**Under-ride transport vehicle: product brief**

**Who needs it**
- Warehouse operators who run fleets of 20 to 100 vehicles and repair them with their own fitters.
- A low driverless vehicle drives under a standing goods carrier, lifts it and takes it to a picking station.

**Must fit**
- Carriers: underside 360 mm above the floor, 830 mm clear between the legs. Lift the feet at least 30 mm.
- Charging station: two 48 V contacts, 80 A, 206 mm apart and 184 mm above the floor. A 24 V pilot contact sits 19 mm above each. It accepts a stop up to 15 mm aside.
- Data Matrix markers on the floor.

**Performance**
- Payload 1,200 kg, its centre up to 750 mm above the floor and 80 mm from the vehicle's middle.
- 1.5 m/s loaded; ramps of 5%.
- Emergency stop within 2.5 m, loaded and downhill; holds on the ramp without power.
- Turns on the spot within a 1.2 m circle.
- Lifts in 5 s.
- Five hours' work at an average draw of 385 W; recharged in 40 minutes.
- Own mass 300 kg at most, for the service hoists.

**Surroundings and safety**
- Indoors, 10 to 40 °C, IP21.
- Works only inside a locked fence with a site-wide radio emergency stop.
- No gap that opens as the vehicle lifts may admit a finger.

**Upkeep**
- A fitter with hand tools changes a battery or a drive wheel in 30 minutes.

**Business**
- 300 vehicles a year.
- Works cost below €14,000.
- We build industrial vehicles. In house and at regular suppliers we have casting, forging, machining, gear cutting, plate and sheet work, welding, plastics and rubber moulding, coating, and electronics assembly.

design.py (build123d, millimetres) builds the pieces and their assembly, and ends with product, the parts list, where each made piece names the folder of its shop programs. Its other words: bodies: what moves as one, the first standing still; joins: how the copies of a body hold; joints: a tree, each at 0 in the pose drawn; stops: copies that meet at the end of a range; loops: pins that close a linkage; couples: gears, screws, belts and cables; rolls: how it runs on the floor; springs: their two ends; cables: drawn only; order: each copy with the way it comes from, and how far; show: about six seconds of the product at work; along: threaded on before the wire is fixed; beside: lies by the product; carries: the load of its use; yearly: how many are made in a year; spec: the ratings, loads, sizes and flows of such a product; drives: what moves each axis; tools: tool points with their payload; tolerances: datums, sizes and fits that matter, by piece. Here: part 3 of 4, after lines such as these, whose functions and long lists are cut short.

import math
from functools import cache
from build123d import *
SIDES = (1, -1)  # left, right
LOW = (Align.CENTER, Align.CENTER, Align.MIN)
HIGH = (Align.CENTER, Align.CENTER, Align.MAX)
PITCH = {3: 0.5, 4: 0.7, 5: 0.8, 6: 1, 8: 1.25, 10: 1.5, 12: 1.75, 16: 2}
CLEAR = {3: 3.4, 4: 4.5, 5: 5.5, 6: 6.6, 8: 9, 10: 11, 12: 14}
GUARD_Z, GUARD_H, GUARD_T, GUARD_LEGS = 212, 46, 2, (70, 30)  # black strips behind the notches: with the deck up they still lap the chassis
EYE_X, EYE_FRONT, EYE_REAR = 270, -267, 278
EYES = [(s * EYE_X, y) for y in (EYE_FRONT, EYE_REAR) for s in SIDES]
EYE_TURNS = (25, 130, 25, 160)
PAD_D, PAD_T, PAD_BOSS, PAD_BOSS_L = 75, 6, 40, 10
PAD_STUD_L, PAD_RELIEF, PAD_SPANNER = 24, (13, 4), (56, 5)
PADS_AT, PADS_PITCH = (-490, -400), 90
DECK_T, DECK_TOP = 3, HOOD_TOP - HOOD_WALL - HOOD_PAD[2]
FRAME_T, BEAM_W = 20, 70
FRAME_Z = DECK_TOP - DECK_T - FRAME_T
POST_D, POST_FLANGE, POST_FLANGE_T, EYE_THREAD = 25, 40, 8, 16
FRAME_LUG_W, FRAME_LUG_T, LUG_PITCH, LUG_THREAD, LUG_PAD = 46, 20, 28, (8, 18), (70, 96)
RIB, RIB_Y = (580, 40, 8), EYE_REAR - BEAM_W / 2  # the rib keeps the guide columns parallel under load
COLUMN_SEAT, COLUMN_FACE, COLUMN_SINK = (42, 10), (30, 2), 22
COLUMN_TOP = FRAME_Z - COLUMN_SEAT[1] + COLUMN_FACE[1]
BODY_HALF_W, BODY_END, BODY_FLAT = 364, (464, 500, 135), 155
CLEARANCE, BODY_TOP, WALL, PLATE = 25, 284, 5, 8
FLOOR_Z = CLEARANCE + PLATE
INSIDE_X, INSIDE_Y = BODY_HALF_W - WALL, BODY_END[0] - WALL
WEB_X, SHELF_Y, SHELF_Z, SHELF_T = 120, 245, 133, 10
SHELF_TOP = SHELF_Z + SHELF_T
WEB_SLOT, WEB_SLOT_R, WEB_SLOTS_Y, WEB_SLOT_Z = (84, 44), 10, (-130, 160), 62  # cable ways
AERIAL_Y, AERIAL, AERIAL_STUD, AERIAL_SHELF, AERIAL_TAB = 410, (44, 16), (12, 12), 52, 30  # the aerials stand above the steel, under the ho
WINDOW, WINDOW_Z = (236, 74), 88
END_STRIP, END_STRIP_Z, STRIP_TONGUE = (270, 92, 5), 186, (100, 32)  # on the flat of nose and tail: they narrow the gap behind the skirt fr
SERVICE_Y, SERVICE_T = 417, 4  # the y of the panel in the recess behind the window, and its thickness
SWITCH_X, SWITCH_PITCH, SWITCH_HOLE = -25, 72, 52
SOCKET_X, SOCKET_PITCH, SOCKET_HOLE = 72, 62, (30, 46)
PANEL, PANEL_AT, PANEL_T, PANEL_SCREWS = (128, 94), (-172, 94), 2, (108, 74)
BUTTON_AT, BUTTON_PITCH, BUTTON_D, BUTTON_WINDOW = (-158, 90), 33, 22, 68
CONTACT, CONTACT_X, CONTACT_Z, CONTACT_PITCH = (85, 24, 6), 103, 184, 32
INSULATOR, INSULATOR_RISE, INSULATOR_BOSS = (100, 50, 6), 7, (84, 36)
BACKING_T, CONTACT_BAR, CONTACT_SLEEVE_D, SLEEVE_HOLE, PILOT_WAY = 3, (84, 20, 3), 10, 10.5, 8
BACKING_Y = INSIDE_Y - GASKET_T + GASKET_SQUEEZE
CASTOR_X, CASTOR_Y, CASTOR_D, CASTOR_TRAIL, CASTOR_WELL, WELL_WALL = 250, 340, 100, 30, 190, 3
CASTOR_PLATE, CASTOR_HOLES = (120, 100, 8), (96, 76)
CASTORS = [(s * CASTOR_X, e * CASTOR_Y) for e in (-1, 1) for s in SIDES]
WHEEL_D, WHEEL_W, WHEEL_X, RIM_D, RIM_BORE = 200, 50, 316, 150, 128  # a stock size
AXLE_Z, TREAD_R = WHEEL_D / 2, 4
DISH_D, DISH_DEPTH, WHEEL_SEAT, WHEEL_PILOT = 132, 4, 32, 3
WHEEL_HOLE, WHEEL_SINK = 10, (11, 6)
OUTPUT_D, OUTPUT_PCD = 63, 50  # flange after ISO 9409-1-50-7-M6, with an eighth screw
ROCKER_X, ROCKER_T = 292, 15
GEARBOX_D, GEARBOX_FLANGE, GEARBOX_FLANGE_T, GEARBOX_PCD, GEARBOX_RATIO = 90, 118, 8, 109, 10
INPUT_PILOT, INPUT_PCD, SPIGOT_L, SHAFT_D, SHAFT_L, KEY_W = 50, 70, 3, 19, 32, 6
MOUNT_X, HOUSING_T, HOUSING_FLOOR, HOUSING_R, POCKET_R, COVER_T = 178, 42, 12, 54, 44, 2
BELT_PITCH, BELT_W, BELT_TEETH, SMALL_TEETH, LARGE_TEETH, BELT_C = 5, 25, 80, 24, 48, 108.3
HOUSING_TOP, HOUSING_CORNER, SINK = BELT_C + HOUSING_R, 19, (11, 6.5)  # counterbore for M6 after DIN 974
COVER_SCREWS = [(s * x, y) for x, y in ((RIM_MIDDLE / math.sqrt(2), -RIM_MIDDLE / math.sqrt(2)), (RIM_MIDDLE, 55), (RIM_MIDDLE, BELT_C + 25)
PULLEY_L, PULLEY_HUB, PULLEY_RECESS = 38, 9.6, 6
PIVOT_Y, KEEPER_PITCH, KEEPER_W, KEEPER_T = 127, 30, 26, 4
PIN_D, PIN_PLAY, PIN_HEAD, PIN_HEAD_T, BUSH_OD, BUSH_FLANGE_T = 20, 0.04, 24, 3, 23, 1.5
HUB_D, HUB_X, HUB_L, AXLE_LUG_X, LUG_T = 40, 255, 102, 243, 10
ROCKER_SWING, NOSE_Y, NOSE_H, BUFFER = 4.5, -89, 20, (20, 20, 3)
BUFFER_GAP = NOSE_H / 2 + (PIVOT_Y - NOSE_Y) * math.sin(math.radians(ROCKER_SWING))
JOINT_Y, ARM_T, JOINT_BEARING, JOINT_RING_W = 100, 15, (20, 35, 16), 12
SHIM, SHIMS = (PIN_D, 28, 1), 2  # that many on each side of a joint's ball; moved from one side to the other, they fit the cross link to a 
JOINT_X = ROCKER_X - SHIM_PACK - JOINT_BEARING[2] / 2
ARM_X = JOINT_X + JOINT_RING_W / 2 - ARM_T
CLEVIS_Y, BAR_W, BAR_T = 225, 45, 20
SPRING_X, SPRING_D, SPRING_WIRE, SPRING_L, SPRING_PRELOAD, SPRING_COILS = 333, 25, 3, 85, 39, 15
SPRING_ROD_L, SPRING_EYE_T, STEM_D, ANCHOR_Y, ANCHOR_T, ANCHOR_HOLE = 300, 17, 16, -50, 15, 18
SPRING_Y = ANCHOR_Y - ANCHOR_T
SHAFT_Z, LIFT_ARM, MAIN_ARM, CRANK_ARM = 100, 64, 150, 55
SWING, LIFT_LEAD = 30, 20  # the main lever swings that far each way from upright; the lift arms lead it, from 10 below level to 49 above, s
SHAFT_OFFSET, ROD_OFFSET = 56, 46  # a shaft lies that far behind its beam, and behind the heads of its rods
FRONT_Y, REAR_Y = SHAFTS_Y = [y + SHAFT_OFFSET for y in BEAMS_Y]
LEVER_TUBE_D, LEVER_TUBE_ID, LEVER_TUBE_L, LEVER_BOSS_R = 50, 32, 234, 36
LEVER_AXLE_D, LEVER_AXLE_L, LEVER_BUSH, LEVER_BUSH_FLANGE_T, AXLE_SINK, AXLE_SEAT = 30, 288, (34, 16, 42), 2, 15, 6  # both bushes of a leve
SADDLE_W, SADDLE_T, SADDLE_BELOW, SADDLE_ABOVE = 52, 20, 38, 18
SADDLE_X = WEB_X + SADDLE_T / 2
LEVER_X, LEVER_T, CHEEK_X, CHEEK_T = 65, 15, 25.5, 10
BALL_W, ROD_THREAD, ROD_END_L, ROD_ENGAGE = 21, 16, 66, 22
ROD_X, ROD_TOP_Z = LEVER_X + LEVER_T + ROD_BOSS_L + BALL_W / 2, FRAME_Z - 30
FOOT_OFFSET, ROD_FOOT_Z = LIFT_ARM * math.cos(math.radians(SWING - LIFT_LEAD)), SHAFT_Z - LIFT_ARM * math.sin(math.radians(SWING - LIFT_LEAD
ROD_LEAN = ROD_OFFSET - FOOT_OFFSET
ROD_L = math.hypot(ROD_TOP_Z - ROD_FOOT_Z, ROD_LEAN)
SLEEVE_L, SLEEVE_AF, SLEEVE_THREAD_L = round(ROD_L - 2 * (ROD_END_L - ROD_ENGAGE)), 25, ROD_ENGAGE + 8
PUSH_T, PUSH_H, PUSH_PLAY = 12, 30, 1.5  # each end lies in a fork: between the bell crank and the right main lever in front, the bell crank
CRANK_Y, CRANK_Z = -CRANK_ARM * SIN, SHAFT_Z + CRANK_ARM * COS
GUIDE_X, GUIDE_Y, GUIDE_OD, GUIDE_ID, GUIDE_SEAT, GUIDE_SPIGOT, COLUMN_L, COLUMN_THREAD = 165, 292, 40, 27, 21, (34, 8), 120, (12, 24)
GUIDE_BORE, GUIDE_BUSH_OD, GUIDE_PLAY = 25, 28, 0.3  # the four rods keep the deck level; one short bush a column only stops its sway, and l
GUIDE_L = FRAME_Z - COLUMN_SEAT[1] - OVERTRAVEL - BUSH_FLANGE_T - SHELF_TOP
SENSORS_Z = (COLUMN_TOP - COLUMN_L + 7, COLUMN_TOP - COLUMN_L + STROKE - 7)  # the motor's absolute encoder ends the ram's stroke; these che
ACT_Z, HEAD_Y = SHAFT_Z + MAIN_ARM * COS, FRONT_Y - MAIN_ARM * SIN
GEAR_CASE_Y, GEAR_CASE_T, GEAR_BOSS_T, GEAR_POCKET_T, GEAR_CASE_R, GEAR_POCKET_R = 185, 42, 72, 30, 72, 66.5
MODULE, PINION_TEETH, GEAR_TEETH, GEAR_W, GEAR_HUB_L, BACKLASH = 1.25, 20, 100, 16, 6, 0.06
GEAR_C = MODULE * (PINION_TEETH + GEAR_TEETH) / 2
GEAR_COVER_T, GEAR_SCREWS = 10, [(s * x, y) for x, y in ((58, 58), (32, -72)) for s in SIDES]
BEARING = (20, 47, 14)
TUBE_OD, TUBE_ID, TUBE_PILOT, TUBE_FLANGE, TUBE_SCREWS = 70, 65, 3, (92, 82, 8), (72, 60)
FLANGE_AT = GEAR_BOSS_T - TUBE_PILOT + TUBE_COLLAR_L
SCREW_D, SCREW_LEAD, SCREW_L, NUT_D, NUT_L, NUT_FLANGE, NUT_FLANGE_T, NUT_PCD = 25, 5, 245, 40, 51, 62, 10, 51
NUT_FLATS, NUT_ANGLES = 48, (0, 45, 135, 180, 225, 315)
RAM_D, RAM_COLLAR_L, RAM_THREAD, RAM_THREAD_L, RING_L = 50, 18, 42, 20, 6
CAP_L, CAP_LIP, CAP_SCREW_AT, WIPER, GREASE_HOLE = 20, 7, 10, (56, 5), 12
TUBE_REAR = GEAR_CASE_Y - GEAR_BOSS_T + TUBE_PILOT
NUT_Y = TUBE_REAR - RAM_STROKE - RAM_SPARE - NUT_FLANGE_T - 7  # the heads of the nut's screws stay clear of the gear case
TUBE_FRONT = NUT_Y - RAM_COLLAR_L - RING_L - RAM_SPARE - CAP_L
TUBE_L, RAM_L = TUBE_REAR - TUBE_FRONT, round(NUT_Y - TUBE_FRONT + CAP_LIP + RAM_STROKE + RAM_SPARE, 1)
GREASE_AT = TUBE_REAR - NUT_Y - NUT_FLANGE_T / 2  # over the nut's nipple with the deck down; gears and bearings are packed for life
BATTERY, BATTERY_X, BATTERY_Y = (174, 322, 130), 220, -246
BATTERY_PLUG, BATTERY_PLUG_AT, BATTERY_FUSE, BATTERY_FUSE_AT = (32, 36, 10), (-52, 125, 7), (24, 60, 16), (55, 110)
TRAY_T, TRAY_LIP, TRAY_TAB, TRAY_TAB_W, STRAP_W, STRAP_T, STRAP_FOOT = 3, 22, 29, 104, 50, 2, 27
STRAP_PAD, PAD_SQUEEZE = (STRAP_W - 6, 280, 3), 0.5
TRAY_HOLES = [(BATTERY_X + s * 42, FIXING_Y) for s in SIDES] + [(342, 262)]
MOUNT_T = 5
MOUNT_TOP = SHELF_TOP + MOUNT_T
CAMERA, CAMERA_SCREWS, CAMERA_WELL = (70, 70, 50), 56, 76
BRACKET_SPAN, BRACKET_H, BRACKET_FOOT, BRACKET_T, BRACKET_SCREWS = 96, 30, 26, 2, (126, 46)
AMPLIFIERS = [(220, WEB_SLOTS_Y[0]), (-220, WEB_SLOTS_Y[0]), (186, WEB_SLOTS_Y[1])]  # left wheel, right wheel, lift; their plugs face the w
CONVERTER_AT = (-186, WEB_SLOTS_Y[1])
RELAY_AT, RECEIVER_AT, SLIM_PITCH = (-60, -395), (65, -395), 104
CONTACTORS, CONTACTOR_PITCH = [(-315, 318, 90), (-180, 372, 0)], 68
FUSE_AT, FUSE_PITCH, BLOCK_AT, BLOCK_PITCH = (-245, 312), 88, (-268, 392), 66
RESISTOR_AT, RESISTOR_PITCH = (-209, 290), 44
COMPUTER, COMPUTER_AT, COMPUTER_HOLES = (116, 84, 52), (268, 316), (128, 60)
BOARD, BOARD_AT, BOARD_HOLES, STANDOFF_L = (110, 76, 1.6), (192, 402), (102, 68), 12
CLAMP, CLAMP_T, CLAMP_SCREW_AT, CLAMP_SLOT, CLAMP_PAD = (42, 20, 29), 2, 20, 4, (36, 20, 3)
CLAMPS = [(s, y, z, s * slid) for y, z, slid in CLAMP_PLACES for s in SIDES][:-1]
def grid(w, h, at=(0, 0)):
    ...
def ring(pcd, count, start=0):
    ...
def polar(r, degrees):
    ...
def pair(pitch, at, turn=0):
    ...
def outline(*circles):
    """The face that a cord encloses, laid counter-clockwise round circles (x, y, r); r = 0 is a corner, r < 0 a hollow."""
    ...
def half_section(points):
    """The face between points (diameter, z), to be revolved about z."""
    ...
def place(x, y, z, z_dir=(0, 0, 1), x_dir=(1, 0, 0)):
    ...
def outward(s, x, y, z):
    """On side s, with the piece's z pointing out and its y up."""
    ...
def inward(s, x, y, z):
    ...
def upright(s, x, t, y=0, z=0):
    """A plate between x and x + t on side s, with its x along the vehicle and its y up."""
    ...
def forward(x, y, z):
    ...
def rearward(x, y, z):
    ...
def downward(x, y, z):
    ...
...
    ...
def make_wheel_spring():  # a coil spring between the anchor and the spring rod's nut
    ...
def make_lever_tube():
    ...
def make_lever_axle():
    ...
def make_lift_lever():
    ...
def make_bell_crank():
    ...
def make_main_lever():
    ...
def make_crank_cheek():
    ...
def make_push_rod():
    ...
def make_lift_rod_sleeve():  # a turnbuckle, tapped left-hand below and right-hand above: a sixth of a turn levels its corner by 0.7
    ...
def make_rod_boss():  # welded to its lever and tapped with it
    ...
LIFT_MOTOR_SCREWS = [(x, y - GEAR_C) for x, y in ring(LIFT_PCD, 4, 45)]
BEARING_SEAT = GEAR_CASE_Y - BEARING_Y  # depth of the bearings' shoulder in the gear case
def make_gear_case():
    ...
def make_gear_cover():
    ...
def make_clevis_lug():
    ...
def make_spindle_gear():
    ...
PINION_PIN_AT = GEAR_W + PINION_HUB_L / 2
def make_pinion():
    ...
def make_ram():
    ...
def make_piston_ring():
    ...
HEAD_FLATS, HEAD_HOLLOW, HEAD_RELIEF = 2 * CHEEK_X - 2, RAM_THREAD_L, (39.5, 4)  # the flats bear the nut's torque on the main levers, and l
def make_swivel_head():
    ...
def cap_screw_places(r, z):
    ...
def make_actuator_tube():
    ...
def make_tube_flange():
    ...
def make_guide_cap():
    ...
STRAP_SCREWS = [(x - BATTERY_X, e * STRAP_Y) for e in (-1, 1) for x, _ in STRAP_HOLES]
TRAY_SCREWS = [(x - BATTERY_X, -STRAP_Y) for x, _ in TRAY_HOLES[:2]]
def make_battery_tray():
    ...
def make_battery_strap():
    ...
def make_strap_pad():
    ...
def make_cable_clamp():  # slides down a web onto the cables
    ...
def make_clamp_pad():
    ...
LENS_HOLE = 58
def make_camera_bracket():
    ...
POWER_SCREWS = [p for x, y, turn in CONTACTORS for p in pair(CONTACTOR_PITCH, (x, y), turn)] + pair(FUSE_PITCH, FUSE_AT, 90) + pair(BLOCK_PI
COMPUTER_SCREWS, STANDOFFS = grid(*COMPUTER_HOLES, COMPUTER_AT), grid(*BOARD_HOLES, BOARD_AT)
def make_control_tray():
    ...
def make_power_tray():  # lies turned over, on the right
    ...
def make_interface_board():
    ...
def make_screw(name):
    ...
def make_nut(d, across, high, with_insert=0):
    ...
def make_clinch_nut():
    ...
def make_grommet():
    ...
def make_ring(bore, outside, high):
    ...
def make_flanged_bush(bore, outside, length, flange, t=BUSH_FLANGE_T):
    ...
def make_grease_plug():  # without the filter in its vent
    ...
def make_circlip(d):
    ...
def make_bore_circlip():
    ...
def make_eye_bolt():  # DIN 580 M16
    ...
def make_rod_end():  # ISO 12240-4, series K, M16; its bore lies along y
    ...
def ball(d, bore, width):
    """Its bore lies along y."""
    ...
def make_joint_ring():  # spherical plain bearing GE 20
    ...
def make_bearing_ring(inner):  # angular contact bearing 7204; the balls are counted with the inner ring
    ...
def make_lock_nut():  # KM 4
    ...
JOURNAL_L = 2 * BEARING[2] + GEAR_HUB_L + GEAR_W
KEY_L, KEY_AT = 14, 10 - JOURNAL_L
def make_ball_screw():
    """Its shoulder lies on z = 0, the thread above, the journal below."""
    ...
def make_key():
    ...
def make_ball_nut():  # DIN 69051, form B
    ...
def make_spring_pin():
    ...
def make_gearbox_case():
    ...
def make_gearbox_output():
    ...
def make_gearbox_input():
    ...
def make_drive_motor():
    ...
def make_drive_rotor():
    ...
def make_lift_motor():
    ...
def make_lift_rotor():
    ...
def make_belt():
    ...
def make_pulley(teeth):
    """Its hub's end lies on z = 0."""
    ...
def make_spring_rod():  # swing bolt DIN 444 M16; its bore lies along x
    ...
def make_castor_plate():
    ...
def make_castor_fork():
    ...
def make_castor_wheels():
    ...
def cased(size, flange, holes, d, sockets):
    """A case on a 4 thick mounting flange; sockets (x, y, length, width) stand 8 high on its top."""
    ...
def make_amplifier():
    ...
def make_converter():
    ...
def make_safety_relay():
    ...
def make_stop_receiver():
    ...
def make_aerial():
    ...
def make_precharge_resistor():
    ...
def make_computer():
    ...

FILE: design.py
def make_contactor():
    with BuildPart() as contactor:
        with BuildSketch():
            add(outline((-CONTACTOR_PITCH / 2, 0, 7), (0, 0, 27), (CONTACTOR_PITCH / 2, 0, 7), (0, 0, 27)))
            with Locations(*pair(CONTACTOR_PITCH, (0, 0))):
                Circle(CLEAR[4] / 2, mode=Mode.SUBTRACT)
        extrude(amount=4)
        Cylinder(27, 56, align=LOW)
        with Locations(*[(x, 0, 56) for x in (-14, 14)]):  # M8 terminals under caps
            Cylinder(9, 14, align=LOW)
    return contactor.part


def make_fuse_holder():
    return cased((38, 74, 30), (38, FUSE_PITCH + 12), pair(FUSE_PITCH, (0, 0), 90), 4, [(0, y, 22, 20) for y in (-24, 24)])


def make_terminal_block():
    case = cased((54, 40, 42), (BLOCK_PITCH + 10, 40), pair(BLOCK_PITCH, (0, 0)), 4, [(0, y, 48, 14) for y in (-10, 10)])
    with BuildPart() as block:
        add(case)
        with Locations(*[(x, 20, 28) for x in (-13, 13)]):  # carriers of the two outlets' fuses
            Box(18, 10, 24)
    return block.part


def make_main_switch():
    with BuildPart() as switch:
        with BuildSketch():
            RectangleRounded(SWITCH_PITCH + 12, 62, 8)
            with Locations(*pair(SWITCH_PITCH, (0, 0))):
                Circle(CLEAR[4] / 2, mode=Mode.SUBTRACT)
        extrude(amount=5)
        Cylinder(SWITCH_HOLE / 2 - 1, 30, align=HIGH)
        Cylinder(24, 12, align=LOW)
        with BuildSketch():
            SlotOverall(48, 13, rotation=90)
        extrude(amount=32)
    return switch.part

def make_service_socket():
    with BuildPart() as socket:
        with BuildSketch():
            RectangleRounded(42, SOCKET_PITCH + 10, 5)
            with Locations(*pair(SOCKET_PITCH, (0, 0), 90)):
                Circle(CLEAR[4] / 2, mode=Mode.SUBTRACT)
        extrude(amount=5)
        Box(SOCKET_HOLE[0] - 4, SOCKET_HOLE[1] - 4, 18, align=HIGH)
        with BuildSketch():
            RectangleRounded(38, 54, 6)
        extrude(amount=30)
        with Locations((0, 0, 24)):  # locking lever of its lid
            Box(46, 10, 10, align=LOW)
    return socket.part


def make_button():
    with BuildPart() as button:
        revolve(half_section([(0, -38), (24, -38), (24, -5), (28, -5), (28, 0), (BUTTON_D, 0), (BUTTON_D, PANEL_T + 3), (BUTTON_D - 4, PANEL_T + 4), (0, PANEL_T + 4.4)]), Axis.Z)
    return button.part


def make_bezel():
    with BuildPart() as bezel:
        revolve(half_section([(BUTTON_D, 0), (28, 0), (28, 2.5), (25, 4), (BUTTON_D, 4)]), Axis.Z)
    return bezel.part


def make_camera():
    with BuildPart() as camera:
        with BuildSketch():
            RectangleRounded(*CAMERA[:2], 6)
        extrude(amount=CAMERA[2])
        revolve(half_section([(0, -2), (22, -2), (22, 0), (34, 0), (34, -3), (LENS_HOLE - 4, -3), (LENS_HOLE - 4, 1), (0, 1)]), Axis.Z)  # lens and ring light
        with Locations(*grid(CAMERA_SCREWS, CAMERA_SCREWS)):
            Cylinder(4 / 2, 10, align=LOW, mode=Mode.SUBTRACT)
        with Locations(place(CAMERA[0] / 2, 0, CAMERA[2] / 2, (1, 0, 0), (0, 1, 0))):
            Cylinder(7, 14, align=LOW)
    return camera.part


def make_limit_switch():
    with BuildPart() as sensor:
        revolve(half_section([(0, 0), (8, 0), (8, 22), (7, 22), (7, 28), (0, 28)]), Axis.Z)
    return sensor.part


def make_battery():
    (w, long, high), (x, y, z) = BATTERY_PLUG, BATTERY_PLUG_AT
    with BuildPart() as battery:
        Box(*BATTERY, align=LOW)
        fillet(battery.edges(), 4)
        with Locations((x, y, BATTERY[2] + z)):  # touch-proof socket
            Box(w + 8, long, 2 * z, align=(Align.CENTER, Align.MAX, Align.CENTER))
            Box(w, long, high, mode=Mode.SUBTRACT)
        with Locations((*BATTERY_FUSE_AT, BATTERY[2])):
            Box(*BATTERY_FUSE, align=HIGH, mode=Mode.SUBTRACT)
    return battery.part


def make_battery_plug():
    with BuildPart() as plug:
        Box(*BATTERY_PLUG)
        with Locations((0, BATTERY_PLUG[1] / 2)):  # grip
            Box(BATTERY_PLUG[0] + 6, 8, BATTERY_PLUG[2], align=(Align.CENTER, Align.MAX, Align.CENTER))
    return plug.part


def make_battery_fuse():
    with BuildPart() as carrier:
        Box(*BATTERY_FUSE, align=HIGH)
        with BuildSketch():
            RectangleRounded(BATTERY_FUSE[0] + 6, BATTERY_FUSE[1] + 6, 4)
        extrude(amount=8)
    return carrier.part


def make_standoff():
    with BuildPart() as standoff:
        with BuildSketch():
            RegularPolygon(5.5 / 2, 6, major_radius=False)
        extrude(amount=STANDOFF_L)
        Cylinder(3 / 2, 4, align=HIGH)
        with Locations((0, 0, STANDOFF_L)):
            Hole(3 / 2, 7)
    return standoff.part


# ---------------------------------------------------------------- assembly

SCREWS = {"Castor screw, thread lock": "ISO4762 M8x16", "Axle screw, thread lock": "ISO4762 M8x35", "Arm screw, thread lock": "ISO4762 M8x35", "Lug screw, thread lock": "ISO10642 M8x35", "Keeper screw, thread lock": "ISO7380 M5x10", "Panel screw, thread lock": "ISO7380 M5x8", "Contact screw": "ISO10642 M6x40", "Pilot contact screw": "ISO4762 M3x14",
          "Service screw": "ISO4762 M4x10", "Gearbox screw, thread lock": "ISO4762 M5x20", "Housing screw, thread lock": "ISO4762 M6x16", "Drive motor screw, thread lock": "ISO4762 M6x16", "Pulley screw, thread lock": "ISO7380 M6x12", "Belt cover screw, thread lock": "ISO7380 M4x10",
          "Wheel screw, thread lock": "ISO4762 M6x20", "Lower rod bolt, thread lock": "ISO4017 M16x40", "Upper rod bolt, thread lock": "ISO4017 M16x40", "Column screw, thread lock": "ISO4762 M12x25", "Ball nut screw, thread lock": "ISO4762 M6x20", "Tube screw, thread lock": "ISO4762 M6x20",
          "Cap screw, thread lock": "ISO7380 M5x8", "Lift motor screw, thread lock": "ISO4762 M5x16", "Gear cover screw, thread lock": "ISO4762 M6x25", "Floor screw": "ISO4762 M5x12", "Bracket screw, thread lock": "ISO7380 M5x10", "Camera screw": "ISO4762 M4x8",
          "Tray screw, thread lock": "ISO7380 M6x12", "Strap screw, thread lock": "ISO7380 M6x12", "Unit screw": "ISO4762 M4x8", "Board screw": "ISO4762 M3x6", "Clamp screw, thread lock": "ISO7380 M5x10"}
RODS = [(s, y) for y in SHAFTS_Y for s in SIDES]
TAIL_Y = BODY_END[0]


def rod_place(s, y):
    """At the foot of a lift rod, with z up along it and y across the vehicle."""
    return place(s * ROD_X, y - FOOT_OFFSET, ROD_FOOT_Z, (0, -ROD_LEAN, ROD_TOP_Z - ROD_FOOT_Z), (0, ROD_TOP_Z - ROD_FOOT_Z, ROD_LEAN))


def in_case(x, y, z):
    """A place in the gear case's own frame."""
    return forward(0, GEAR_CASE_Y, ACT_Z) * Pos(x, y, z)


def in_housing(s, x, y, z):
    """A place in a belt housing's own frame."""
    return inward(s, MOUNT_X, 0, AXLE_Z) * Pos(x, y, z)


def shelf_place(s, e, z, t):
    return place(0, 0, z if s * e > 0 else z + t, (0, 0, s * e), (s, 0, 0))


if __name__ == "__main__":
    screw = lambda name: make_screw(SCREWS[name])
    over = Rot(X=180)
    shaft_ends = [(s, y) for s in SIDES for y in (0, BELT_C)]
    pulley_at = lambda s, y: in_housing(s, 0, y, SPIGOT_L)
    shaft_at = lambda s, y: in_housing(s, 0, y, 0) * over
    gear_z, sleeve_at = BEARING_SEAT - JOURNAL_L, (ROD_L - SLEEVE_L) / 2
    nut_at, tube_end = forward(0, NUT_Y, ACT_Z), forward(0, TUBE_FRONT, ACT_Z)
    pinion_at = in_case(0, -GEAR_C, gear_z) * Rot(Z=180 / PINION_TEETH)
    rotor_at = in_case(0, -GEAR_C, GEAR_CASE_T) * Rot(Z=180 / PINION_TEETH)
    head_keeper_at = outward(1, HEAD_PIN_X, HEAD_Y, ACT_Z) * Rot(Z=SWING)
    push_x = LEVER_X - BUSH_FLANGE_T - PUSH_PLAY / 2
    batteries = [Pos(s * BATTERY_X, BATTERY_Y, SHELF_TOP) for s in SIDES]
    small_bush, guide_bush, lever_bush = make_flanged_bush(PIN_D, BUSH_OD, 21.5, 30), make_flanged_bush(GUIDE_BORE, GUIDE_BUSH_OD, 21.5, 35), make_flanged_bush(LEVER_AXLE_D, *LEVER_BUSH, LEVER_BUSH_FLANGE_T)

    side_wall, web, shelf, axle_lug, rocker_stop, buffer, anchor, guide_sleeve = make_side_wall(), make_web(), make_castor_shelf(), make_axle_lug(), make_rocker_stop(), make_rocker_buffer(), make_spring_anchor(), make_guide_sleeve()
    button_panel, button, bezel, contact, insulator, backing = make_button_panel(), make_button(), make_bezel(), make_charge_contact(), make_contact_insulator(), make_contact_backing()
    castor_plate, castor_fork, castor_wheels = make_castor_plate(), make_castor_fork(), make_castor_wheels()
    rocker, hub, axle, keeper, wheel_centre, tyre = make_rocker(), make_rocker_hub(), make_rocker_axle(), make_axle_keeper(), make_wheel_centre(), make_tyre()
    gearbox, gear_output, gear_input, housing, belt_cover = make_gearbox_case(), make_gearbox_output(), make_gearbox_input(), make_belt_housing(), make_belt_cover()
    drive_motor, drive_rotor, belt, large_pulley, small_pulley = make_drive_motor(), make_drive_rotor(), make_belt(), make_pulley(LARGE_TEETH), make_pulley(SMALL_TEETH)
    joint_pin, joint_ring, joint_ball, cross_arm = make_joint_pin(), make_joint_ring(), ball(29, PIN_D, JOINT_BEARING[2]), make_cross_arm()
    spring, spring_rod = make_wheel_spring(), make_spring_rod()
    lever_tube, lever_axle, lift_lever, bell_crank, main_lever, push_pin = make_lever_tube(), make_lever_axle(), make_lift_lever(), make_bell_crank(), make_main_lever(), make_push_pin()
    rod_sleeve, rod_boss, rod_end, rod_ball = make_lift_rod_sleeve(), make_rod_boss(), make_rod_end(), ball(28.58, ROD_THREAD, BALL_W)
    clevis_lug, inner_ring, outer_ring = make_clevis_lug(), make_bearing_ring(True), make_bearing_ring(False)
    frame_lug, post, column, hood_pad, eye_bolt = make_frame_lug(), make_centring_post(), make_guide_column(), make_hood_pad(), make_eye_bolt()
    battery, battery_tray, strap, strap_pad = make_battery(), make_battery_tray(), make_battery_strap(), make_strap_pad()
    amplifier, contactor, limit_switch, standoff = make_amplifier(), make_contactor(), make_limit_switch(), make_standoff()
    contact_sleeve, contact_bar, column_seat, seat_ring, load_pad = make_contact_sleeve(), make_contact_bar(), make_column_seat(), make_seat_ring(), make_load_pad()
    clinch_nut, grommet, cable_clamp, clamp_pad = make_clinch_nut(), make_grommet(), make_cable_clamp(), make_clamp_pad()
    saddle, castor_well, aerial_shelf, aerial, finger_guard, spacer = make_axle_saddle(), make_castor_well(), make_aerial_shelf(), make_aerial(), make_finger_guard(), make_pin_spacer()
    pilot, gasket, battery_plug, battery_fuse = make_pilot_contact(), make_contact_gasket(), make_battery_plug(), make_battery_fuse()
    pad_facing, push_spacer, shim = make_pad_facing(), make_push_spacer(), make_ring(*SHIM)
    clamps = [place(s * WEB_X, y, z + slid, x_dir=(s, 0, 0)) for s, y, z, slid in CLAMPS]

    assembly = Compound(children=[
        Pos(Z=CLEARANCE) * make_floor_plate(),  # Floor plate-1
        *[upright(s, INSIDE_X, WALL) * side_wall for s in SIDES],  # Side wall
        Rot(Z=180) * make_nose_shell(),  # Nose shell-1
        Pos() * make_tail_shell(),  # Tail shell-1
        *[upright(s, WEB_X, PLATE) * web for s in SIDES],  # Web
        *[upright(s, WEB_X, SADDLE_T, y, SHAFT_Z) * saddle for s, y in RODS],  # Axle saddle
        *[shelf_place(s, e, SHELF_Z, SHELF_T) * shelf for e in (-1, 1) for s in SIDES],  # Castor shelf
        *[upright(s, AXLE_LUG_X, LUG_T, PIVOT_Y, AXLE_Z) * axle_lug for s in SIDES],  # Axle lug
        *[upright(s, ROCKER_X + (ROCKER_T - BUFFER[0]) / 2, BUFFER[0], NOSE_Y, AXLE_Z) * rocker_stop for s in SIDES],  # Rocker stop
        *[Pos(s * (ROCKER_X + ROCKER_T / 2), NOSE_Y + 2, AXLE_Z + z) * buffer for s in SIDES for z in (BUFFER_GAP, -BUFFER_GAP - BUFFER[2])],  # Rocker buffer
        *[place(s * SPRING_X, ANCHOR_Y, ACT_Z, (0, -1, 0), (s, 0, 0)) * anchor for s in SIDES],  # Spring anchor
        *[Pos(s * GUIDE_X, GUIDE_Y, SHELF_TOP) * guide_sleeve for s in SIDES],  # Guide sleeve
        *[Pos(s * GUIDE_X, GUIDE_Y, SHELF_TOP + GUIDE_L) * guide_bush for s in SIDES],  # Guide bush
        Pos() * make_service_panel(),  # Service panel-1
        *[place(0, e * AERIAL_Y, BODY_TOP - WALL, x_dir=(e, 0, 0)) * aerial_shelf for e in (-1, 1)],  # Aerial shelf
        *[Pos(x, y, CLEARANCE) * castor_well for x, y in CASTORS],  # Castor well
        forward(0, -TAIL_Y, END_STRIP_Z) * make_nose_strip(),  # Nose strip-1
        rearward(0, TAIL_Y, END_STRIP_Z) * make_tail_strip(),  # Tail strip-1

        *[Pos(x, y, SHELF_Z) * castor_plate for x, y in CASTORS],  # Castor plate
        *[Pos(x, y, SHELF_Z) * castor_fork for x, y in CASTORS],  # Castor fork
        *[outward(1, x, y + CASTOR_TRAIL, CASTOR_D / 2) * castor_wheels for x, y in CASTORS],  # Castor wheels
        *[downward(x, y, SHELF_Z - CASTOR_PLATE[2]) * screw("Castor screw, thread lock") for at in CASTORS for x, y in grid(*CASTOR_HOLES, at)],  # Castor screw, thread lock

        *[upright(s, BODY_HALF_W, PANEL_T) * button_panel for s in SIDES],  # Button panel
        *[outward(s, BODY_HALF_W + PANEL_T, y, z) * screw("Panel screw, thread lock") for s in SIDES for y, z in grid(*PANEL_SCREWS, PANEL_AT)],  # Panel screw, thread lock
        *[outward(s, BODY_HALF_W, *BUTTONS[0]) * button for s in SIDES],  # Green button
        *[outward(s, BODY_HALF_W, *BUTTONS[1]) * button for s in SIDES],  # White button
        *[outward(s, BODY_HALF_W, *BUTTONS[2]) * button for s in SIDES],  # Stop button
        *[outward(s, BODY_HALF_W, *BUTTONS[3]) * button for s in SIDES],  # Blue button
        *[outward(s, BODY_HALF_W + PANEL_T, y, z) * bezel for s in SIDES for y, z in BUTTONS],  # Button bezel
        *[rearward(s * CONTACT_X, TAIL_Y, CONTACT_Z) * insulator for s in SIDES],  # Contact insulator
        *[rearward(s * CONTACT_X, TAIL_Y + INSULATOR[2], CONTACT_Z) * contact for s in SIDES],  # Charge contact
        *[forward(s * CONTACT_X, BACKING_Y, CONTACT_Z) * backing for s in SIDES],  # Contact backing
        *[rearward(s * CONTACT_X, BACKING_Y, CONTACT_Z) * gasket for s in SIDES],  # Contact gasket
        *[forward(x, TAIL_Y + INSULATOR[2], z) * contact_sleeve for x, z in CONTACT_SCREWS],  # Contact sleeve
        *[forward(s * CONTACT_X, BACKING_Y - BACKING_T, CONTACT_Z) * contact_bar for s in SIDES],  # Contact bar
        *[rearward(x, TAIL_Y + INSULATOR[2] + CONTACT[2], z) * screw("Contact screw") for x, z in CONTACT_SCREWS],  # Contact screw
        *[forward(x, BACKING_Y - BACKING_T - CONTACT_BAR[2], z) * make_nut(6, 10, 5.2, 7) for x, z in CONTACT_SCREWS],  # Contact nut
        *[rearward(s * CONTACT_X, TAIL_Y + INSULATOR[2], CONTACT_Z) * pilot for s in SIDES],  # Pilot contact
        *[forward(s * CONTACT_X + x, INSIDE_Y + 0.5, CONTACT_Z + z) * screw("Pilot contact screw") for s in SIDES for x, z in PILOT_HOLES],  # Pilot contact screw
        rearward(SWITCH_X, SERVICE_Y + SERVICE_T, WINDOW_Z) * make_main_switch(),  # Main switch-1
        rearward(SOCKET_X, SERVICE_Y + SERVICE_T, WINDOW_Z) * make_service_socket(),  # Service socket-1
        *[rearward(x, SERVICE_Y + SERVICE_T + 5, z) * screw("Service screw") for x, z in SERVICE_SCREWS],  # Service screw

        *[upright(s, ROCKER_X, ROCKER_T, 0, AXLE_Z) * rocker for s in SIDES],  # Rocker
        *[outward(s, HUB_X, PIVOT_Y, AXLE_Z) * hub for s in SIDES],  # Rocker hub
        *[at * small_bush for s in SIDES for at in (inward(s, HUB_X, PIVOT_Y, AXLE_Z), outward(s, HUB_X + HUB_L, PIVOT_Y, AXLE_Z))],  # Rocker bush
        *[outward(s, BODY_HALF_W - AXLE_L, PIVOT_Y, AXLE_Z) * axle for s in SIDES],  # Rocker axle
        *[outward(s, BODY_HALF_W, PIVOT_Y, AXLE_Z + KEEPER_PITCH) * keeper for s in SIDES],  # Axle keeper
        *[outward(s, BODY_HALF_W + KEEPER_T, PIVOT_Y, z) * screw("Keeper screw, thread lock") for s in SIDES for z in (AXLE_Z, AXLE_Z + KEEPER_PITCH)],  # Keeper screw, thread lock
        *[shaft_at(s, 0) * gearbox for s in SIDES],  # Wheel gearbox
        *[shaft_at(s, 0) * gear_output for s in SIDES],  # Gearbox output
        *[shaft_at(s, 0) * gear_input for s in SIDES],  # Gearbox input
        *[inward(s, ROCKER_X - GEARBOX_FLANGE_T, y, AXLE_Z + z) * screw("Gearbox screw, thread lock") for s in SIDES for y, z in ring(GEARBOX_PCD, 8, 22.5)],  # Gearbox screw, thread lock
        *[in_housing(s, 0, 0, 0) * housing for s in SIDES],  # Belt housing
        *[in_housing(s, x, y, HOUSING_FLOOR - SINK[1]) * screw("Housing screw, thread lock") for s in SIDES for x, y in ring(INPUT_PCD, 4, 45)],  # Housing screw, thread lock
        *[outward(s, MOUNT_X, 0, AXLE_Z + BELT_C) * drive_motor for s in SIDES],  # Drive motor
        *[shaft_at(s, BELT_C) * drive_rotor for s in SIDES],  # Drive rotor
        *[in_housing(s, x, BELT_C + y, HOUSING_FLOOR - SINK[1]) * screw("Drive motor screw, thread lock") for s in SIDES for x, y in MOTOR_SCREWS],  # Drive motor screw, thread lock
        *[pulley_at(s, 0) * large_pulley for s in SIDES],  # Gearbox pulley
        *[pulley_at(s, BELT_C) * small_pulley for s in SIDES],  # Motor pulley
        *[pulley_at(s, y) * Pos(Z=PULLEY_L - PULLEY_RECESS + 0.5) * make_ring(6.4, 25, 1.5) for s, y in shaft_ends],  # Pulley washer
        *[pulley_at(s, y) * Pos(Z=PULLEY_L - PULLEY_RECESS + 2) * screw("Pulley screw, thread lock") for s, y in shaft_ends],  # Pulley screw, thread lock
        *[pulley_at(s, 0) * Pos(Z=(PULLEY_HUB + PULLEY_L - BELT_W) / 2) * belt for s in SIDES],  # Drive belt
        *[in_housing(s, 0, 0, HOUSING_T) * belt_cover for s in SIDES],  # Belt cover
        *[in_housing(s, x, y, HOUSING_T + COVER_T) * screw("Belt cover screw, thread lock") for s in SIDES for x, y in COVER_SCREWS],  # Belt cover screw, thread lock
        *[outward(s, WHEEL_X, 0, AXLE_Z) * wheel_centre for s in SIDES],  # Wheel centre
        *[outward(s, WHEEL_X, 0, AXLE_Z) * tyre for s in SIDES],  # Tyre
        *[outward(s, WHEEL_X + WHEEL_W - DISH_DEPTH - WHEEL_SINK[1], y, AXLE_Z + z) * screw("Wheel screw, thread lock") for s in SIDES for y, z in ring(OUTPUT_PCD, 8)],  # Wheel screw, thread lock

        *[place(s * ARM_X, JOINT_Y, ACT_Z, (s, 0, 0), (0, 1, 0)) * cross_arm for s in SIDES],  # Cross arm
        Pos(0, CLEVIS_Y, ACT_Z - BAR_T / 2) * make_cross_bar(),  # Cross bar-1
        *[outward(s, ARM_X + ARM_T, JOINT_Y + y, ACT_Z) * screw("Arm screw, thread lock") for s in SIDES for y, _ in ARM_SCREWS],  # Arm screw, thread lock
        Pos(0, CLEVIS_Y, ACT_Z + BAR_T / 2) * small_bush,  # Clevis bush-1
        *[outward(s, JOINT_X, JOINT_Y, ACT_Z) * joint_ring for s in SIDES],  # Joint bearing ring
        *[Pos(s * JOINT_X, JOINT_Y, ACT_Z) * Rot(Z=90) * joint_ball for s in SIDES],  # Joint bearing ball
        *[outward(s, JOINT_PIN_X, JOINT_Y, ACT_Z) * joint_pin for s in SIDES],  # Joint pin
        *[outward(s, x, JOINT_Y, ACT_Z) * shim for s in SIDES for x in SHIMS_X],  # Joint shim
        *[outward(s, x, y, ACT_Z) * spacer for x, y in ((ROCKER_X + ROCKER_T, JOINT_Y), (JOINT_BEARING[2] / 2, HEAD_Y)) for s in SIDES],  # Pin spacer
        *[outward(s, JOINT_PIN_X + STEM_GRIP, JOINT_Y, ACT_Z) * make_circlip(STEM_D) for s in SIDES],  # Spring circlip
        *[forward(s * SPRING_X, SPRING_Y, ACT_Z) * spring for s in SIDES],  # Wheel spring
        *[forward(s * SPRING_X, JOINT_Y, ACT_Z) * spring_rod for s in SIDES],  # Spring rod
        *[forward(s * SPRING_X, SPRING_Y - SPRING_L, ACT_Z) * make_ring(17, 30, 3) for s in SIDES],  # Spring washer
        *[forward(s * SPRING_X, SPRING_Y - SPRING_L - 3, ACT_Z) * make_nut(16, 24, 14.8, 19.6) for s in SIDES],  # Spring nut

        *[outward(1, 0, y, SHAFT_Z) * Rot(Z=SWING) * lever_tube for y in SHAFTS_Y],  # Lever tube
        *[upright(1, LEVER_X, LEVER_T, y, SHAFT_Z) * Rot(Z=SWING) * lift_lever for y in SHAFTS_Y],  # Lift lever
        *[upright(-1, LEVER_X, LEVER_T, y, SHAFT_Z) * Rot(Z=SWING) * bell_crank for y in SHAFTS_Y],  # Bell crank
        *[upright(s, CHEEK_X, CHEEK_T, FRONT_Y, SHAFT_Z) * Rot(Z=SWING) * main_lever for s in SIDES],  # Main lever
        upright(-1, CHEEK_X, CHEEK_T, REAR_Y, SHAFT_Z) * Rot(Z=SWING) * make_crank_cheek(),  # Crank cheek-1
        *[outward(s, LEVER_TUBE_L / 2, y, SHAFT_Z) * lever_bush for s, y in RODS],  # Lever bush
        *[outward(1, 0, y, SHAFT_Z) * lever_axle for y in SHAFTS_Y],  # Lever axle
        *[Pos(s * SADDLE_X, y, SHAFT_Z + AXLE_SEAT) * screw("Axle screw, thread lock") for s, y in RODS],  # Axle screw, thread lock
        upright(-1, push_x - PUSH_T, PUSH_T, FRONT_Y + CRANK_Y, CRANK_Z) * make_push_rod(),  # Push rod-1
        *[outward(-1, push_x, y + CRANK_Y, CRANK_Z) * make_flanged_bush(PIN_D, BUSH_OD, 11.5, 30) for y in SHAFTS_Y],  # Push rod bush
        *[inward(-1, LEVER_X + LEVER_T, y + CRANK_Y, CRANK_Z) * push_pin for y in SHAFTS_Y],  # Push pin
        *[inward(-1, push_x - PUSH_T, y + CRANK_Y, CRANK_Z) * push_spacer for y in SHAFTS_Y],  # Push spacer
        *[inward(-1, LEVER_X + LEVER_T - PUSH_GRIP, y + CRANK_Y, CRANK_Z) * make_circlip(PIN_D) for y in SHAFTS_Y],  # Push circlip
        *[rod_place(s, y) * Pos(Z=sleeve_at) * rod_sleeve for s, y in RODS],  # Lift rod sleeve
        *[rod_place(s, y) * over * rod_end for s, y in RODS],  # Lower rod end
        *[rod_place(s, y) * Pos(Z=ROD_L) * rod_end for s, y in RODS],  # Upper rod end
        *[rod_place(s, y) * rod_ball for s, y in RODS],  # Lower rod ball
        *[rod_place(s, y) * Pos(Z=ROD_L) * rod_ball for s, y in RODS],  # Upper rod ball
        *[rod_place(s, y) * Pos(Z=sleeve_at - 8) * make_nut(ROD_THREAD, 24, 8) for s, y in RODS],  # Lower lock nut
        *[rod_place(s, y) * Pos(Z=sleeve_at + SLEEVE_L) * make_nut(ROD_THREAD, 24, 8) for s, y in RODS],  # Upper lock nut
        *[outward(s, LEVER_X + LEVER_T, y - FOOT_OFFSET, ROD_FOOT_Z) * rod_boss for s, y in RODS],  # Rod boss
        *[outward(s, ROD_X + BALL_W / 2, y - FOOT_OFFSET, ROD_FOOT_Z) * screw("Lower rod bolt, thread lock") for s, y in RODS],  # Lower rod bolt, thread lock
        *[inward(s, ROD_X - BALL_W / 2, y - ROD_OFFSET, ROD_TOP_Z) * screw("Upper rod bolt, thread lock") for s, y in RODS],  # Upper rod bolt, thread lock

        in_case(0, 0, 0) * make_gear_case(),  # Gear case-1
        in_case(0, 0, -GEAR_COVER_T) * make_gear_cover(),  # Gear cover-1
        *[Pos(0, CLEVIS_Y, ACT_Z + z) * clevis_lug for z in CLEVIS_LUGS],  # Clevis lug
        *[in_case(x, y, -GEAR_COVER_T) * over * screw("Gear cover screw, thread lock") for x, y in GEAR_SCREWS],  # Gear cover screw, thread lock
        downward(0, CLEVIS_Y, ACT_Z + CLEVIS_LUGS[0] + LUG_T) * make_clevis_pin(),  # Clevis pin-1
        downward(0, CLEVIS_Y, ACT_Z + CLEVIS_LUGS[0] + LUG_T - CLEVIS_GRIP) * make_circlip(PIN_D),  # Clevis circlip-1
        *[in_case(0, 0, BEARING_SEAT - k * BEARING[2]) * outer_ring for k in (1, 2)],  # Spindle bearing outer ring
        *[in_case(0, 0, BEARING_SEAT - k * BEARING[2]) * inner_ring for k in (1, 2)],  # Spindle bearing inner ring
        in_case(0, 0, BEARING_SEAT - 2 * BEARING[2] - 1.75) * make_bore_circlip(),  # Bearing circlip-1
        in_case(0, 0, BEARING_SEAT) * make_ball_screw(),  # Ball screw-1
        in_case(BEARING[0] / 2 - 3.5, 0, BEARING_SEAT + KEY_AT) * place(0, 0, 0, (1, 0, 0), (0, 0, 1)) * make_key(),  # Spindle key-1
        in_case(0, 0, gear_z) * make_spindle_gear(),  # Spindle gear-1
        in_case(0, 0, gear_z - 6) * make_lock_nut(),  # Spindle lock nut-1
        in_case(0, -GEAR_C, GEAR_CASE_T) * make_lift_motor(),  # Lift motor-1
        rotor_at * make_lift_rotor(),  # Lift rotor-1
        pinion_at * make_pinion(),  # Pinion-1
        pinion_at * place(10, 0, PINION_PIN_AT, (1, 0, 0), (0, 1, 0)) * make_spring_pin(),  # Pinion pin-1
        *[in_case(x, y, GEAR_CASE_T + 6) * screw("Lift motor screw, thread lock") for x, y in LIFT_MOTOR_SCREWS],  # Lift motor screw, thread lock
        nut_at * make_ball_nut(),  # Ball nut-1
        nut_at * make_ram(),  # Ram-1
        *[nut_at * downward(*polar(NUT_PCD / 2, a), -NUT_FLANGE_T) * screw("Ball nut screw, thread lock") for a in NUT_ANGLES],  # Ball nut screw, thread lock

        nut_at * Pos(Z=RAM_COLLAR_L) * make_piston_ring(),  # Piston ring-1
        nut_at * Pos(Z=RAM_L) * make_swivel_head(),  # Swivel head-1
        outward(1, 0, HEAD_Y, ACT_Z) * joint_ring,  # Head bearing ring-1
        Pos(0, HEAD_Y, ACT_Z) * Rot(Z=90) * joint_ball,  # Head bearing ball-1
        outward(1, -HEAD_PIN_X, HEAD_Y, ACT_Z) * make_head_pin(),  # Head pin-1
        head_keeper_at * keeper,  # Axle keeper-3
        *[head_keeper_at * Pos(0, y, KEEPER_T) * screw("Keeper screw, thread lock") for y in (0, -KEEPER_PITCH)],  # Keeper screw, thread lock
        in_case(0, 0, GEAR_BOSS_T - TUBE_PILOT) * make_actuator_tube(),  # Actuator tube-1
        in_case(0, 0, FLANGE_AT) * make_tube_flange(),  # Tube flange-1
        *[in_case(x, y, FLANGE_AT + TUBE_FLANGE[2]) * screw("Tube screw, thread lock") for x, y in grid(*TUBE_SCREWS)],  # Tube screw, thread lock
        tube_end * make_guide_cap(),  # Guide cap-1
        tube_end * make_ring(RAM_D, *WIPER),  # Ram wiper-1
        Pos(0, TUBE_REAR - GREASE_AT, ACT_Z + TUBE_OD / 2) * make_grease_plug(),  # Grease plug-1
        *[tube_end * at * screw("Cap screw, thread lock") for at in cap_screw_places(TUBE_OD / 2, -CAP_SCREW_AT)],  # Cap screw, thread lock

        Pos(Z=FRAME_Z) * make_lift_frame(),  # Lift frame-1
        *[upright(s, ROD_X + BALL_W / 2, FRAME_LUG_T, y - ROD_OFFSET, ROD_TOP_Z) * frame_lug for s, y in RODS],  # Frame lug
        *[Pos(x, y, FRAME_Z + FRAME_T) * screw("Lug screw, thread lock") for x, y in LUG_SCREWS],  # Lug screw, thread lock
        rearward(0, RIB_Y, FRAME_Z) * make_frame_rib(),  # Frame rib-1
        *[Pos(x, y, FRAME_Z - POST_FLANGE_T) * post for x, y in EYES],  # Centring post
        *[Pos(s * GUIDE_X, GUIDE_Y, FRAME_Z - COLUMN_SEAT[1]) * column_seat for s in SIDES],  # Column seat
        *[Pos(s * GUIDE_X, GUIDE_Y, COLUMN_TOP - COLUMN_L) * column for s in SIDES],  # Guide column
        *[Pos(s * GUIDE_X, GUIDE_Y, FRAME_Z) * screw("Column screw, thread lock") for s in SIDES],  # Column screw, thread lock
        Pos(Z=DECK_TOP - DECK_T) * make_deck_plate(),  # Deck plate-1
        *[Pos(s * EYE_X, 0, DECK_TOP) * hood_pad for s in SIDES],  # Hood pad
        *[Pos(x, y, DECK_TOP) * seat_ring for x, y in EYES],  # Seat ring
        Pos() * make_hood(),  # Hood-1
        *[place(s * GUARD_AT[0], GUARD_AT[1], GUARD_Z + GUARD_H / 2, (0, 0, s), (s, 0, 0)) * finger_guard for s in SIDES],  # Finger guard
        *[Pos(x, y, DECK_TOP) * Rot(Z=turn) * eye_bolt for (x, y), turn in zip(EYES, EYE_TURNS)],  # Lifting eye
        *[Pos(x, y) * load_pad for x, y in grid(PADS_PITCH, PADS_PITCH, PADS_AT)],  # Load pad
        *[Pos(x, y) * pad_facing for x, y in grid(PADS_PITCH, PADS_PITCH, PADS_AT)],  # Pad facing

        *[at * battery_tray for at in batteries],  # Battery tray
        *[at * downward(x, y, 0) * clinch_nut for at in batteries for x, y in STRAP_SCREWS[2:]],  # Clinch nut
        *[at * Pos(Z=TRAY_T) * battery for at in batteries],  # Battery
        *[at * Pos(BATTERY_PLUG_AT) * Pos(Z=TRAY_T + BATTERY[2]) * battery_plug for at in batteries],  # Battery plug
        *[at * Pos(*BATTERY_FUSE_AT, TRAY_T + BATTERY[2]) * battery_fuse for at in batteries],  # Battery fuse
        *[at * Pos(Z=TRAY_T) * strap for at in batteries],  # Battery strap
        *[at * Pos(Z=TRAY_T + BATTERY[2] - PAD_SQUEEZE) * strap_pad for at in batteries],  # Strap pad
        *[at * Pos(x, y, TRAY_T + STRAP_T) * screw("Strap screw, thread lock") for at in batteries for x, y in STRAP_SCREWS],  # Strap screw, thread lock
        *[at * Pos(x, y, TRAY_T) * screw("Tray screw, thread lock") for at in batteries for x, y in TRAY_SCREWS],  # Tray screw, thread lock
        shelf_place(1, 1, SHELF_TOP, MOUNT_T) * make_control_tray(),  # Control tray-1
        shelf_place(-1, 1, SHELF_TOP, MOUNT_T) * make_power_tray(),  # Power tray-1
        *[Pos(s * x, y, MOUNT_TOP) * screw("Tray screw, thread lock") for s in SIDES for x, y in TRAY_HOLES],  # Tray screw, thread lock
        *[Pos(x, y, FLOOR_Z) * Rot(Z=180 * (x < 0)) * amplifier for x, y in AMPLIFIERS],  # Servo amplifier
        Pos(*CONVERTER_AT, FLOOR_Z) * Rot(Z=180) * make_converter(),  # Converter-1
        Pos(*RELAY_AT, FLOOR_Z) * make_safety_relay(),  # Safety relay-1
        Pos(*RECEIVER_AT, FLOOR_Z) * make_stop_receiver(),  # Stop receiver-1
        *[Pos(0, e * AERIAL_Y, BODY_TOP) * aerial for e in (-1, 1)],  # Aerial
        *[Pos(x, y, FLOOR_Z + 4) * screw("Floor screw") for x, y in FLOOR_SCREWS],  # Floor screw
        Pos(Z=FLOOR_Z) * make_camera_bracket(),  # Camera bracket-1
        Pos(Z=FLOOR_Z + BRACKET_H) * make_camera(),  # Marker camera-1
        *[downward(x, y, FLOOR_Z + BRACKET_H - BRACKET_T) * screw("Camera screw") for x, y in grid(CAMERA_SCREWS, CAMERA_SCREWS)],  # Camera screw
        *[Pos(x, y, FLOOR_Z + BRACKET_T) * screw("Bracket screw, thread lock") for x, y in grid(*BRACKET_SCREWS)],  # Bracket screw, thread lock
        *[Pos(x, y, MOUNT_TOP) * Rot(Z=turn) * contactor for x, y, turn in CONTACTORS],  # Contactor
        Pos(*FUSE_AT, MOUNT_TOP) * make_fuse_holder(),  # Main fuse-1
        Pos(*BLOCK_AT, MOUNT_TOP) * make_terminal_block(),  # Terminal block-1
        Pos(*RESISTOR_AT, MOUNT_TOP) * make_precharge_resistor(),  # Precharge resistor-1
        Pos(*COMPUTER_AT, MOUNT_TOP) * make_computer(),  # Vehicle computer-1
        *[Pos(x, y, MOUNT_TOP + 4) * screw("Unit screw") for x, y in POWER_SCREWS + COMPUTER_SCREWS],  # Unit screw
        *[Pos(x, y, MOUNT_TOP) * standoff for x, y in STANDOFFS],  # Standoff
        Pos(*BOARD_AT, MOUNT_TOP + STANDOFF_L) * make_interface_board(),  # Interface board-1
        *[Pos(x, y, MOUNT_TOP + STANDOFF_L + BOARD[2]) * screw("Board screw") for x, y in STANDOFFS],  # Board screw
        *[rearward(GUIDE_X, GUIDE_Y + GUIDE_ID / 2, z) * limit_switch for z in SENSORS_Z],  # Lift limit switch
        *[rearward(GUIDE_X, GUIDE_Y + GUIDE_OD / 2, z) * make_nut(8, 13, 4) for z in SENSORS_Z],  # Switch lock nut
        *[upright(s, WEB_X, PLATE, y, WEB_SLOT_Z) * grommet for y in WEB_SLOTS_Y for s in SIDES],  # Grommet
        *[at * cable_clamp for at in clamps],  # Cable clamp
        *[at * Pos(CLAMP_PAD[0] / 2 - CLAMP[0], 0, -CLAMP_PAD[2]) * clamp_pad for at in clamps],  # Clamp pad
        *[inward(s, WEB_X - CLAMP_T, y, z + CLAMP_SCREW_AT) * screw("Clamp screw, thread lock") for s, y, z, _ in CLAMPS],  # Clamp screw, thread lock
    ])


# ---------------------------------------------------------------- product

def made(name, material, finish, **more):
    return {name: {"folder": name.lower().replace(" ", "_"), "material": material, "finish": finish, **more}}


def bought(names, article, material, finish, grams, *threads, **more):
    entry = {"bought": article, "material": material, "finish": finish, "grams": grams, **({"threads": list(threads)} if threads else {}), **more}
    return {name: entry for name in names.split(", ")}


def thread(male, d, start, end, pitch=None):
    point = lambda p: list(p) if isinstance(p, tuple) else [0, 0, p]
    return {"male": male, "d": d, "pitch": pitch or PITCH[d], "from": point(start), "to": point(end)}


def tapped_holes(d, places, start, end):
    return [thread(False, d, (x, y, start), (x, y, end)) for x, y in places]


def copies(name, count, k=0):
    """The k-th run of that many copies."""
    return [f"{name}-{k * count + n + 1}" for n in range(count)]


def kit(k, *names):
    """The k-th set of copies; a name may come with the number that one set has."""
    return [copy for name in names for copy in (copies(*name, k) if isinstance(name, tuple) else copies(name, 1, k))]


X, Y, Z = [1, 0, 0], [0, 1, 0], [0, 0, 1]
way = lambda axis, s: [s * v for v in axis]
S235, S355, C45, ALUMINIUM, GALVANISED = "mild steel S235", "structural steel S355", "steel C45", "aluminium 6061-T6", "galvanised steel DX51D"
BLACK, ZINC, BUSH = "#17181a paint", "zinc steel", ("mild steel strip with sintered bronze and PTFE lining", "tin-plated steel")
GEARBOX = f"planetary wheel gearbox, size 090, {GEARBOX_RATIO}:1, 130 N m, taper roller bearings, lip seal"
DRIVE_MOTOR = "brushless servo motor 48 V 750 W, 2.4 N m, 3000 rpm, with encoder and spring-applied brake 4.5 N m"
LIFT_MOTOR = "brushless servo motor 48 V 400 W, 1.27 N m, 3000 rpm, with multi-turn absolute encoder and spring-applied brake 1.5 N m, shaft cross-drilled 4"
BALL_SCREW = f"ball screw and nut {SCREW_D} x {SCREW_LEAD}, thread {SCREW_L} long, 16.9 kN, with funnel nipple"
CASTOR = f"twin-wheel swivel castor, top plate {CASTOR_PLATE[0]} x {CASTOR_PLATE[1]}, {CASTOR_D} polyurethane, 600 kg"
LEFT_ROD_END, ROD_END = (f"rod end M16, male, {hand}-hand, bore 16, 23.2 kN" for hand in ("left", "right"))
JOINT, SPINDLE_BEARING = "spherical plain bearing GE 20, 20 x 35 x 16, PTFE lined", "angular contact ball bearing 7204 B, 20 x 47 x 14"
BUTTON, STOP_BUTTON = "lit push button 22 mm, 24 V, IP65, with bezel", "lit stop button 22 mm, flush, spring return, two positive-opening break contacts, 24 V, IP65, with bezel"
MOTOR_AMPS, PEAK_AMPS = 20, 36  # a wheel motor at its rated torque; the most that an amplifier gives
SHAFT_THREAD = thread(False, 6, -SPIGOT_L - SHAFT_L, 14 - SPIGOT_L - SHAFT_L)

PIECES = {
    **{k: v for name in ("Floor plate", "Side wall", "Web", "Axle saddle", "Castor shelf", "Axle lug", "Rocker stop") for k, v in made(name, S355, BLACK).items()},
    **{k: v for name in ("Nose shell", "Tail shell", "Spring anchor", "Guide sleeve", "Service panel", "Aerial shelf", "Button panel", "Axle keeper") for k, v in made(name, S235, BLACK).items()},
    **{k: v for name in ("Rocker", "Rocker hub", "Cross arm", "Cross bar", "Lever tube", "Lift lever", "Bell crank", "Main lever", "Crank cheek", "Push rod", "Lift frame", "Frame lug", "Frame rib", "Column seat", "Gear cover", "Clevis lug", "Actuator tube",
                         "Tube flange", "Lift rod sleeve", "Rod boss", "Centring post", "Deck plate", "Pin spacer", "Push spacer") for k, v in made(name, S355, ZINC).items()},
    **{k: v for name in ("Joint pin", "Push pin", "Clevis pin", "Head pin") for k, v in made(name, C45, "ground steel").items()},
    **{k: v for name in ("Rocker axle", "Lever axle", "Guide column") for k, v in made(name, "hardened shaft steel", "ground steel").items()},
    **{k: v for name in ("Battery tray", "Battery strap", "Camera bracket", "Cable clamp") for k, v in made(name, GALVANISED, ZINC).items()},
    **{k: v for name in ("Belt housing", "Gear case") for k, v in made(name, ALUMINIUM, "aluminium").items()},
    **{k: v for name in ("Belt cover", "Control tray", "Power tray") for k, v in made(name, "aluminium 5052-H32", "aluminium").items()},
    **made("Wheel centre", ALUMINIUM, "#858784 paint"), **made("Hood", "ABS", "#e01f1a plastic"), **made("Seat ring", "foam", "black rubber"),
    **made("Nose strip", "ABS", "black plastic"), **made("Tail strip", "ABS", "black plastic"),
    **made("Finger guard", "ABS", "black plastic"), **made("Castor well", "PVC", "dark grey plastic"), **made("Contact gasket", "foam", "black rubber"),
    **{k: v for name in ("Hood pad", "Strap pad", "Clamp pad") for k, v in made(name, "rubber CR", "black rubber").items()},
    **made("Rocker buffer", "rubber NBR", "black rubber"), **made("Pad facing", "rubber NBR", "black rubber"),
    **made("Tyre", "rubber PU", "#7a4226 rubber"),  # the tyre is polyurethane rubber, 92 Shore A, pressed and cured on its rim instead of poured
    **made("Load pad", C45, "blackened steel", threads=[thread(True, EYE_THREAD, PAD_T + PAD_BOSS_L + PAD_STUD_L, PAD_T + PAD_BOSS_L + PAD_RELIEF[1])]),
    **{k: v for name in ("Charge contact", "Pilot contact", "Contact sleeve", "Contact bar") for k, v in made(name, "copper", "copper").items()},
    **made("Contact insulator", "acetal (POM)", "black plastic"), **made("Contact backing", "acetal (POM)", "black plastic"),
    **made("Wheel spring", "spring steel", ZINC), **made("Spindle gear", "case-hardening steel 16MnCr5", "bright steel"), **made("Pinion", "case-hardening steel 16MnCr5", "bright steel"),
    **made("Ram", C45, "ground steel", threads=[thread(False, RAM_THREAD, RAM_L, RAM_L - RAM_THREAD_L, 1.5)]),
    **made("Swivel head", C45, ZINC, threads=[thread(True, RAM_THREAD, -RAM_THREAD_L, -HEAD_RELIEF[1], 1.5)]),
    **made("Piston ring", "phosphor bronze", "bronze"), **made("Guide cap", "phosphor bronze", "bronze"), **made("Interface board", "FR4", "green plastic"),

    **{name: {"bought": size, "finish": ZINC} for name, size in SCREWS.items()},
    "Contact nut": {"bought": "ISO7040 M6"}, "Spring nut": {"bought": "ISO7040 M16"}, "Spring washer": {"bought": "ISO7089 M16"},
    "Upper lock nut": {"bought": "ISO4035 M16"}, "Switch lock nut": {"bought": "ISO4035 M8x1"}, "Clinch nut": {"bought": "CLINCH M6"},
    **bought("Grommet", f"grommet strip for {PLATE} mm plate, polyethylene, 235 long", "HDPE", "black plastic", 4, flexible=True),
    **bought("Joint shim", "shim ring {} x {} x {}, steel, DIN 988".format(*SHIM), "steel strip, cold rolled", "steel", 2.4),
    **bought("Pulley washer", "large or penny washer M6, 25 x 1.5, zinc steel", "mild steel", ZINC, 5.4),
    **bought("Push circlip, Clevis circlip", "shaft circlip DIN 471 20 x 1.2, groove 19 x 1.3", "spring steel", "blackened steel", 1.3, flexible=True),
    **bought("Spring circlip", "shaft circlip DIN 471 16 x 1, groove 15.2 x 1.1", "spring steel", "blackened steel", 0.8, flexible=True),
    **bought("Bearing circlip", "bore circlip DIN 472 47 x 1.75, groove 49.5 x 1.85", "spring steel", "blackened steel", 6.5, flexible=True),
    **bought("Rocker bush, Clevis bush", "flanged composite bush 20 x 23 x 21.5, flange 30", *BUSH, 20), **bought("Push rod bush", "flanged composite bush 20 x 23 x 11.5, flange 30", *BUSH, 12),
    **bought("Guide bush", "flanged composite bush 25 x 28 x 21.5, flange 35", *BUSH, 24), **bought("Lever bush", "flanged composite bush 30 x 34 x 16, flange 42", *BUSH, 30),
    **bought("Ram wiper", f"rod wiper {RAM_D} x {WIPER[0]} x {WIPER[1]}, NBR in a steel case", "rubber NBR", "black rubber", 9), **bought("Grease plug", f"push-in breather plug for a hole of {GREASE_HOLE}, polyethylene, with dust filter", "LDPE", "yellow plastic", 0.5),
    **bought("Spindle key", "parallel key DIN6885 A 6 x 6 x 14, steel C45", C45, "bright steel", 3.6), **bought("Pinion pin", "slotted spring pin ISO 8752 4 x 20, heavy duty, 11.24 kN", "spring steel", "blackened steel", 1.2),
    **bought("Spindle lock nut", "bearing lock nut KM 4, M20 x 1, self-locking", "steel", "blackened steel", 21, thread(False, BEARING[0], 0, 6, 1)),
    **bought("Lifting eye", "eye bolt DIN580 M16, 700 kg, steel C15E, zinc-plated", "forged steel C15E", ZINC, 273, thread(True, EYE_THREAD, -27, 0)),
    **bought("Standoff", "male-female hexagon standoff M3 x 12 + 4, brass", "brass", "brass", 2.6, thread(True, 3, 0, -4), thread(False, 3, STANDOFF_L, STANDOFF_L - 6)),
    **{k: v for end, article in (("Lower", LEFT_ROD_END), ("Upper", ROD_END))
       for k, v in (bought(f"{end} rod end", article, "steel", ZINC, 132, thread(True, ROD_THREAD, -ROD_END_L, -26)) | bought(f"{end} rod ball", article, "bearing steel", "chrome", 53)).items()},
    **bought("Lower lock nut", "thin hexagon nut DIN 439 M16, left-hand", "steel", ZINC, 18, thread(False, ROD_THREAD, 0, 8)),
    **bought("Joint bearing ring, Head bearing ring", JOINT, "bearing steel", "bright steel", 32), **bought("Joint bearing ball, Head bearing ball", JOINT, "bearing steel", "chrome", 33),
    **bought("Spindle bearing outer ring", SPINDLE_BEARING, "bearing steel", "bright steel", 50), **bought("Spindle bearing inner ring", SPINDLE_BEARING, "bearing steel", "bright steel", 60),
    **bought("Ball screw", BALL_SCREW, "bearing steel", "bright steel", 990, thread(True, BEARING[0], -JOURNAL_L - 9, 2 - JOURNAL_L, 1)), **bought("Ball nut", BALL_SCREW, "bearing steel", "grey steel", 368),
    **bought("Spring rod", f"swing bolt DIN 444 B M16 x {SPRING_ROD_L}, 8.8", "steel", ZINC, 510, thread(True, 16, SPRING_ROD_L, SPRING_ROD_L - 57)),
    **bought("Castor plate", CASTOR, "steel", ZINC, 1100), **bought("Castor fork", CASTOR, "steel", ZINC, 1300), **bought("Castor wheels", CASTOR, "polyurethane on cast iron", "#7a4226 plastic", 1600),

    **bought("Wheel gearbox", GEARBOX, "steel", "blackened steel", 2900, *tapped_holes(6, ring(INPUT_PCD, 4, 45), 0, 14)),
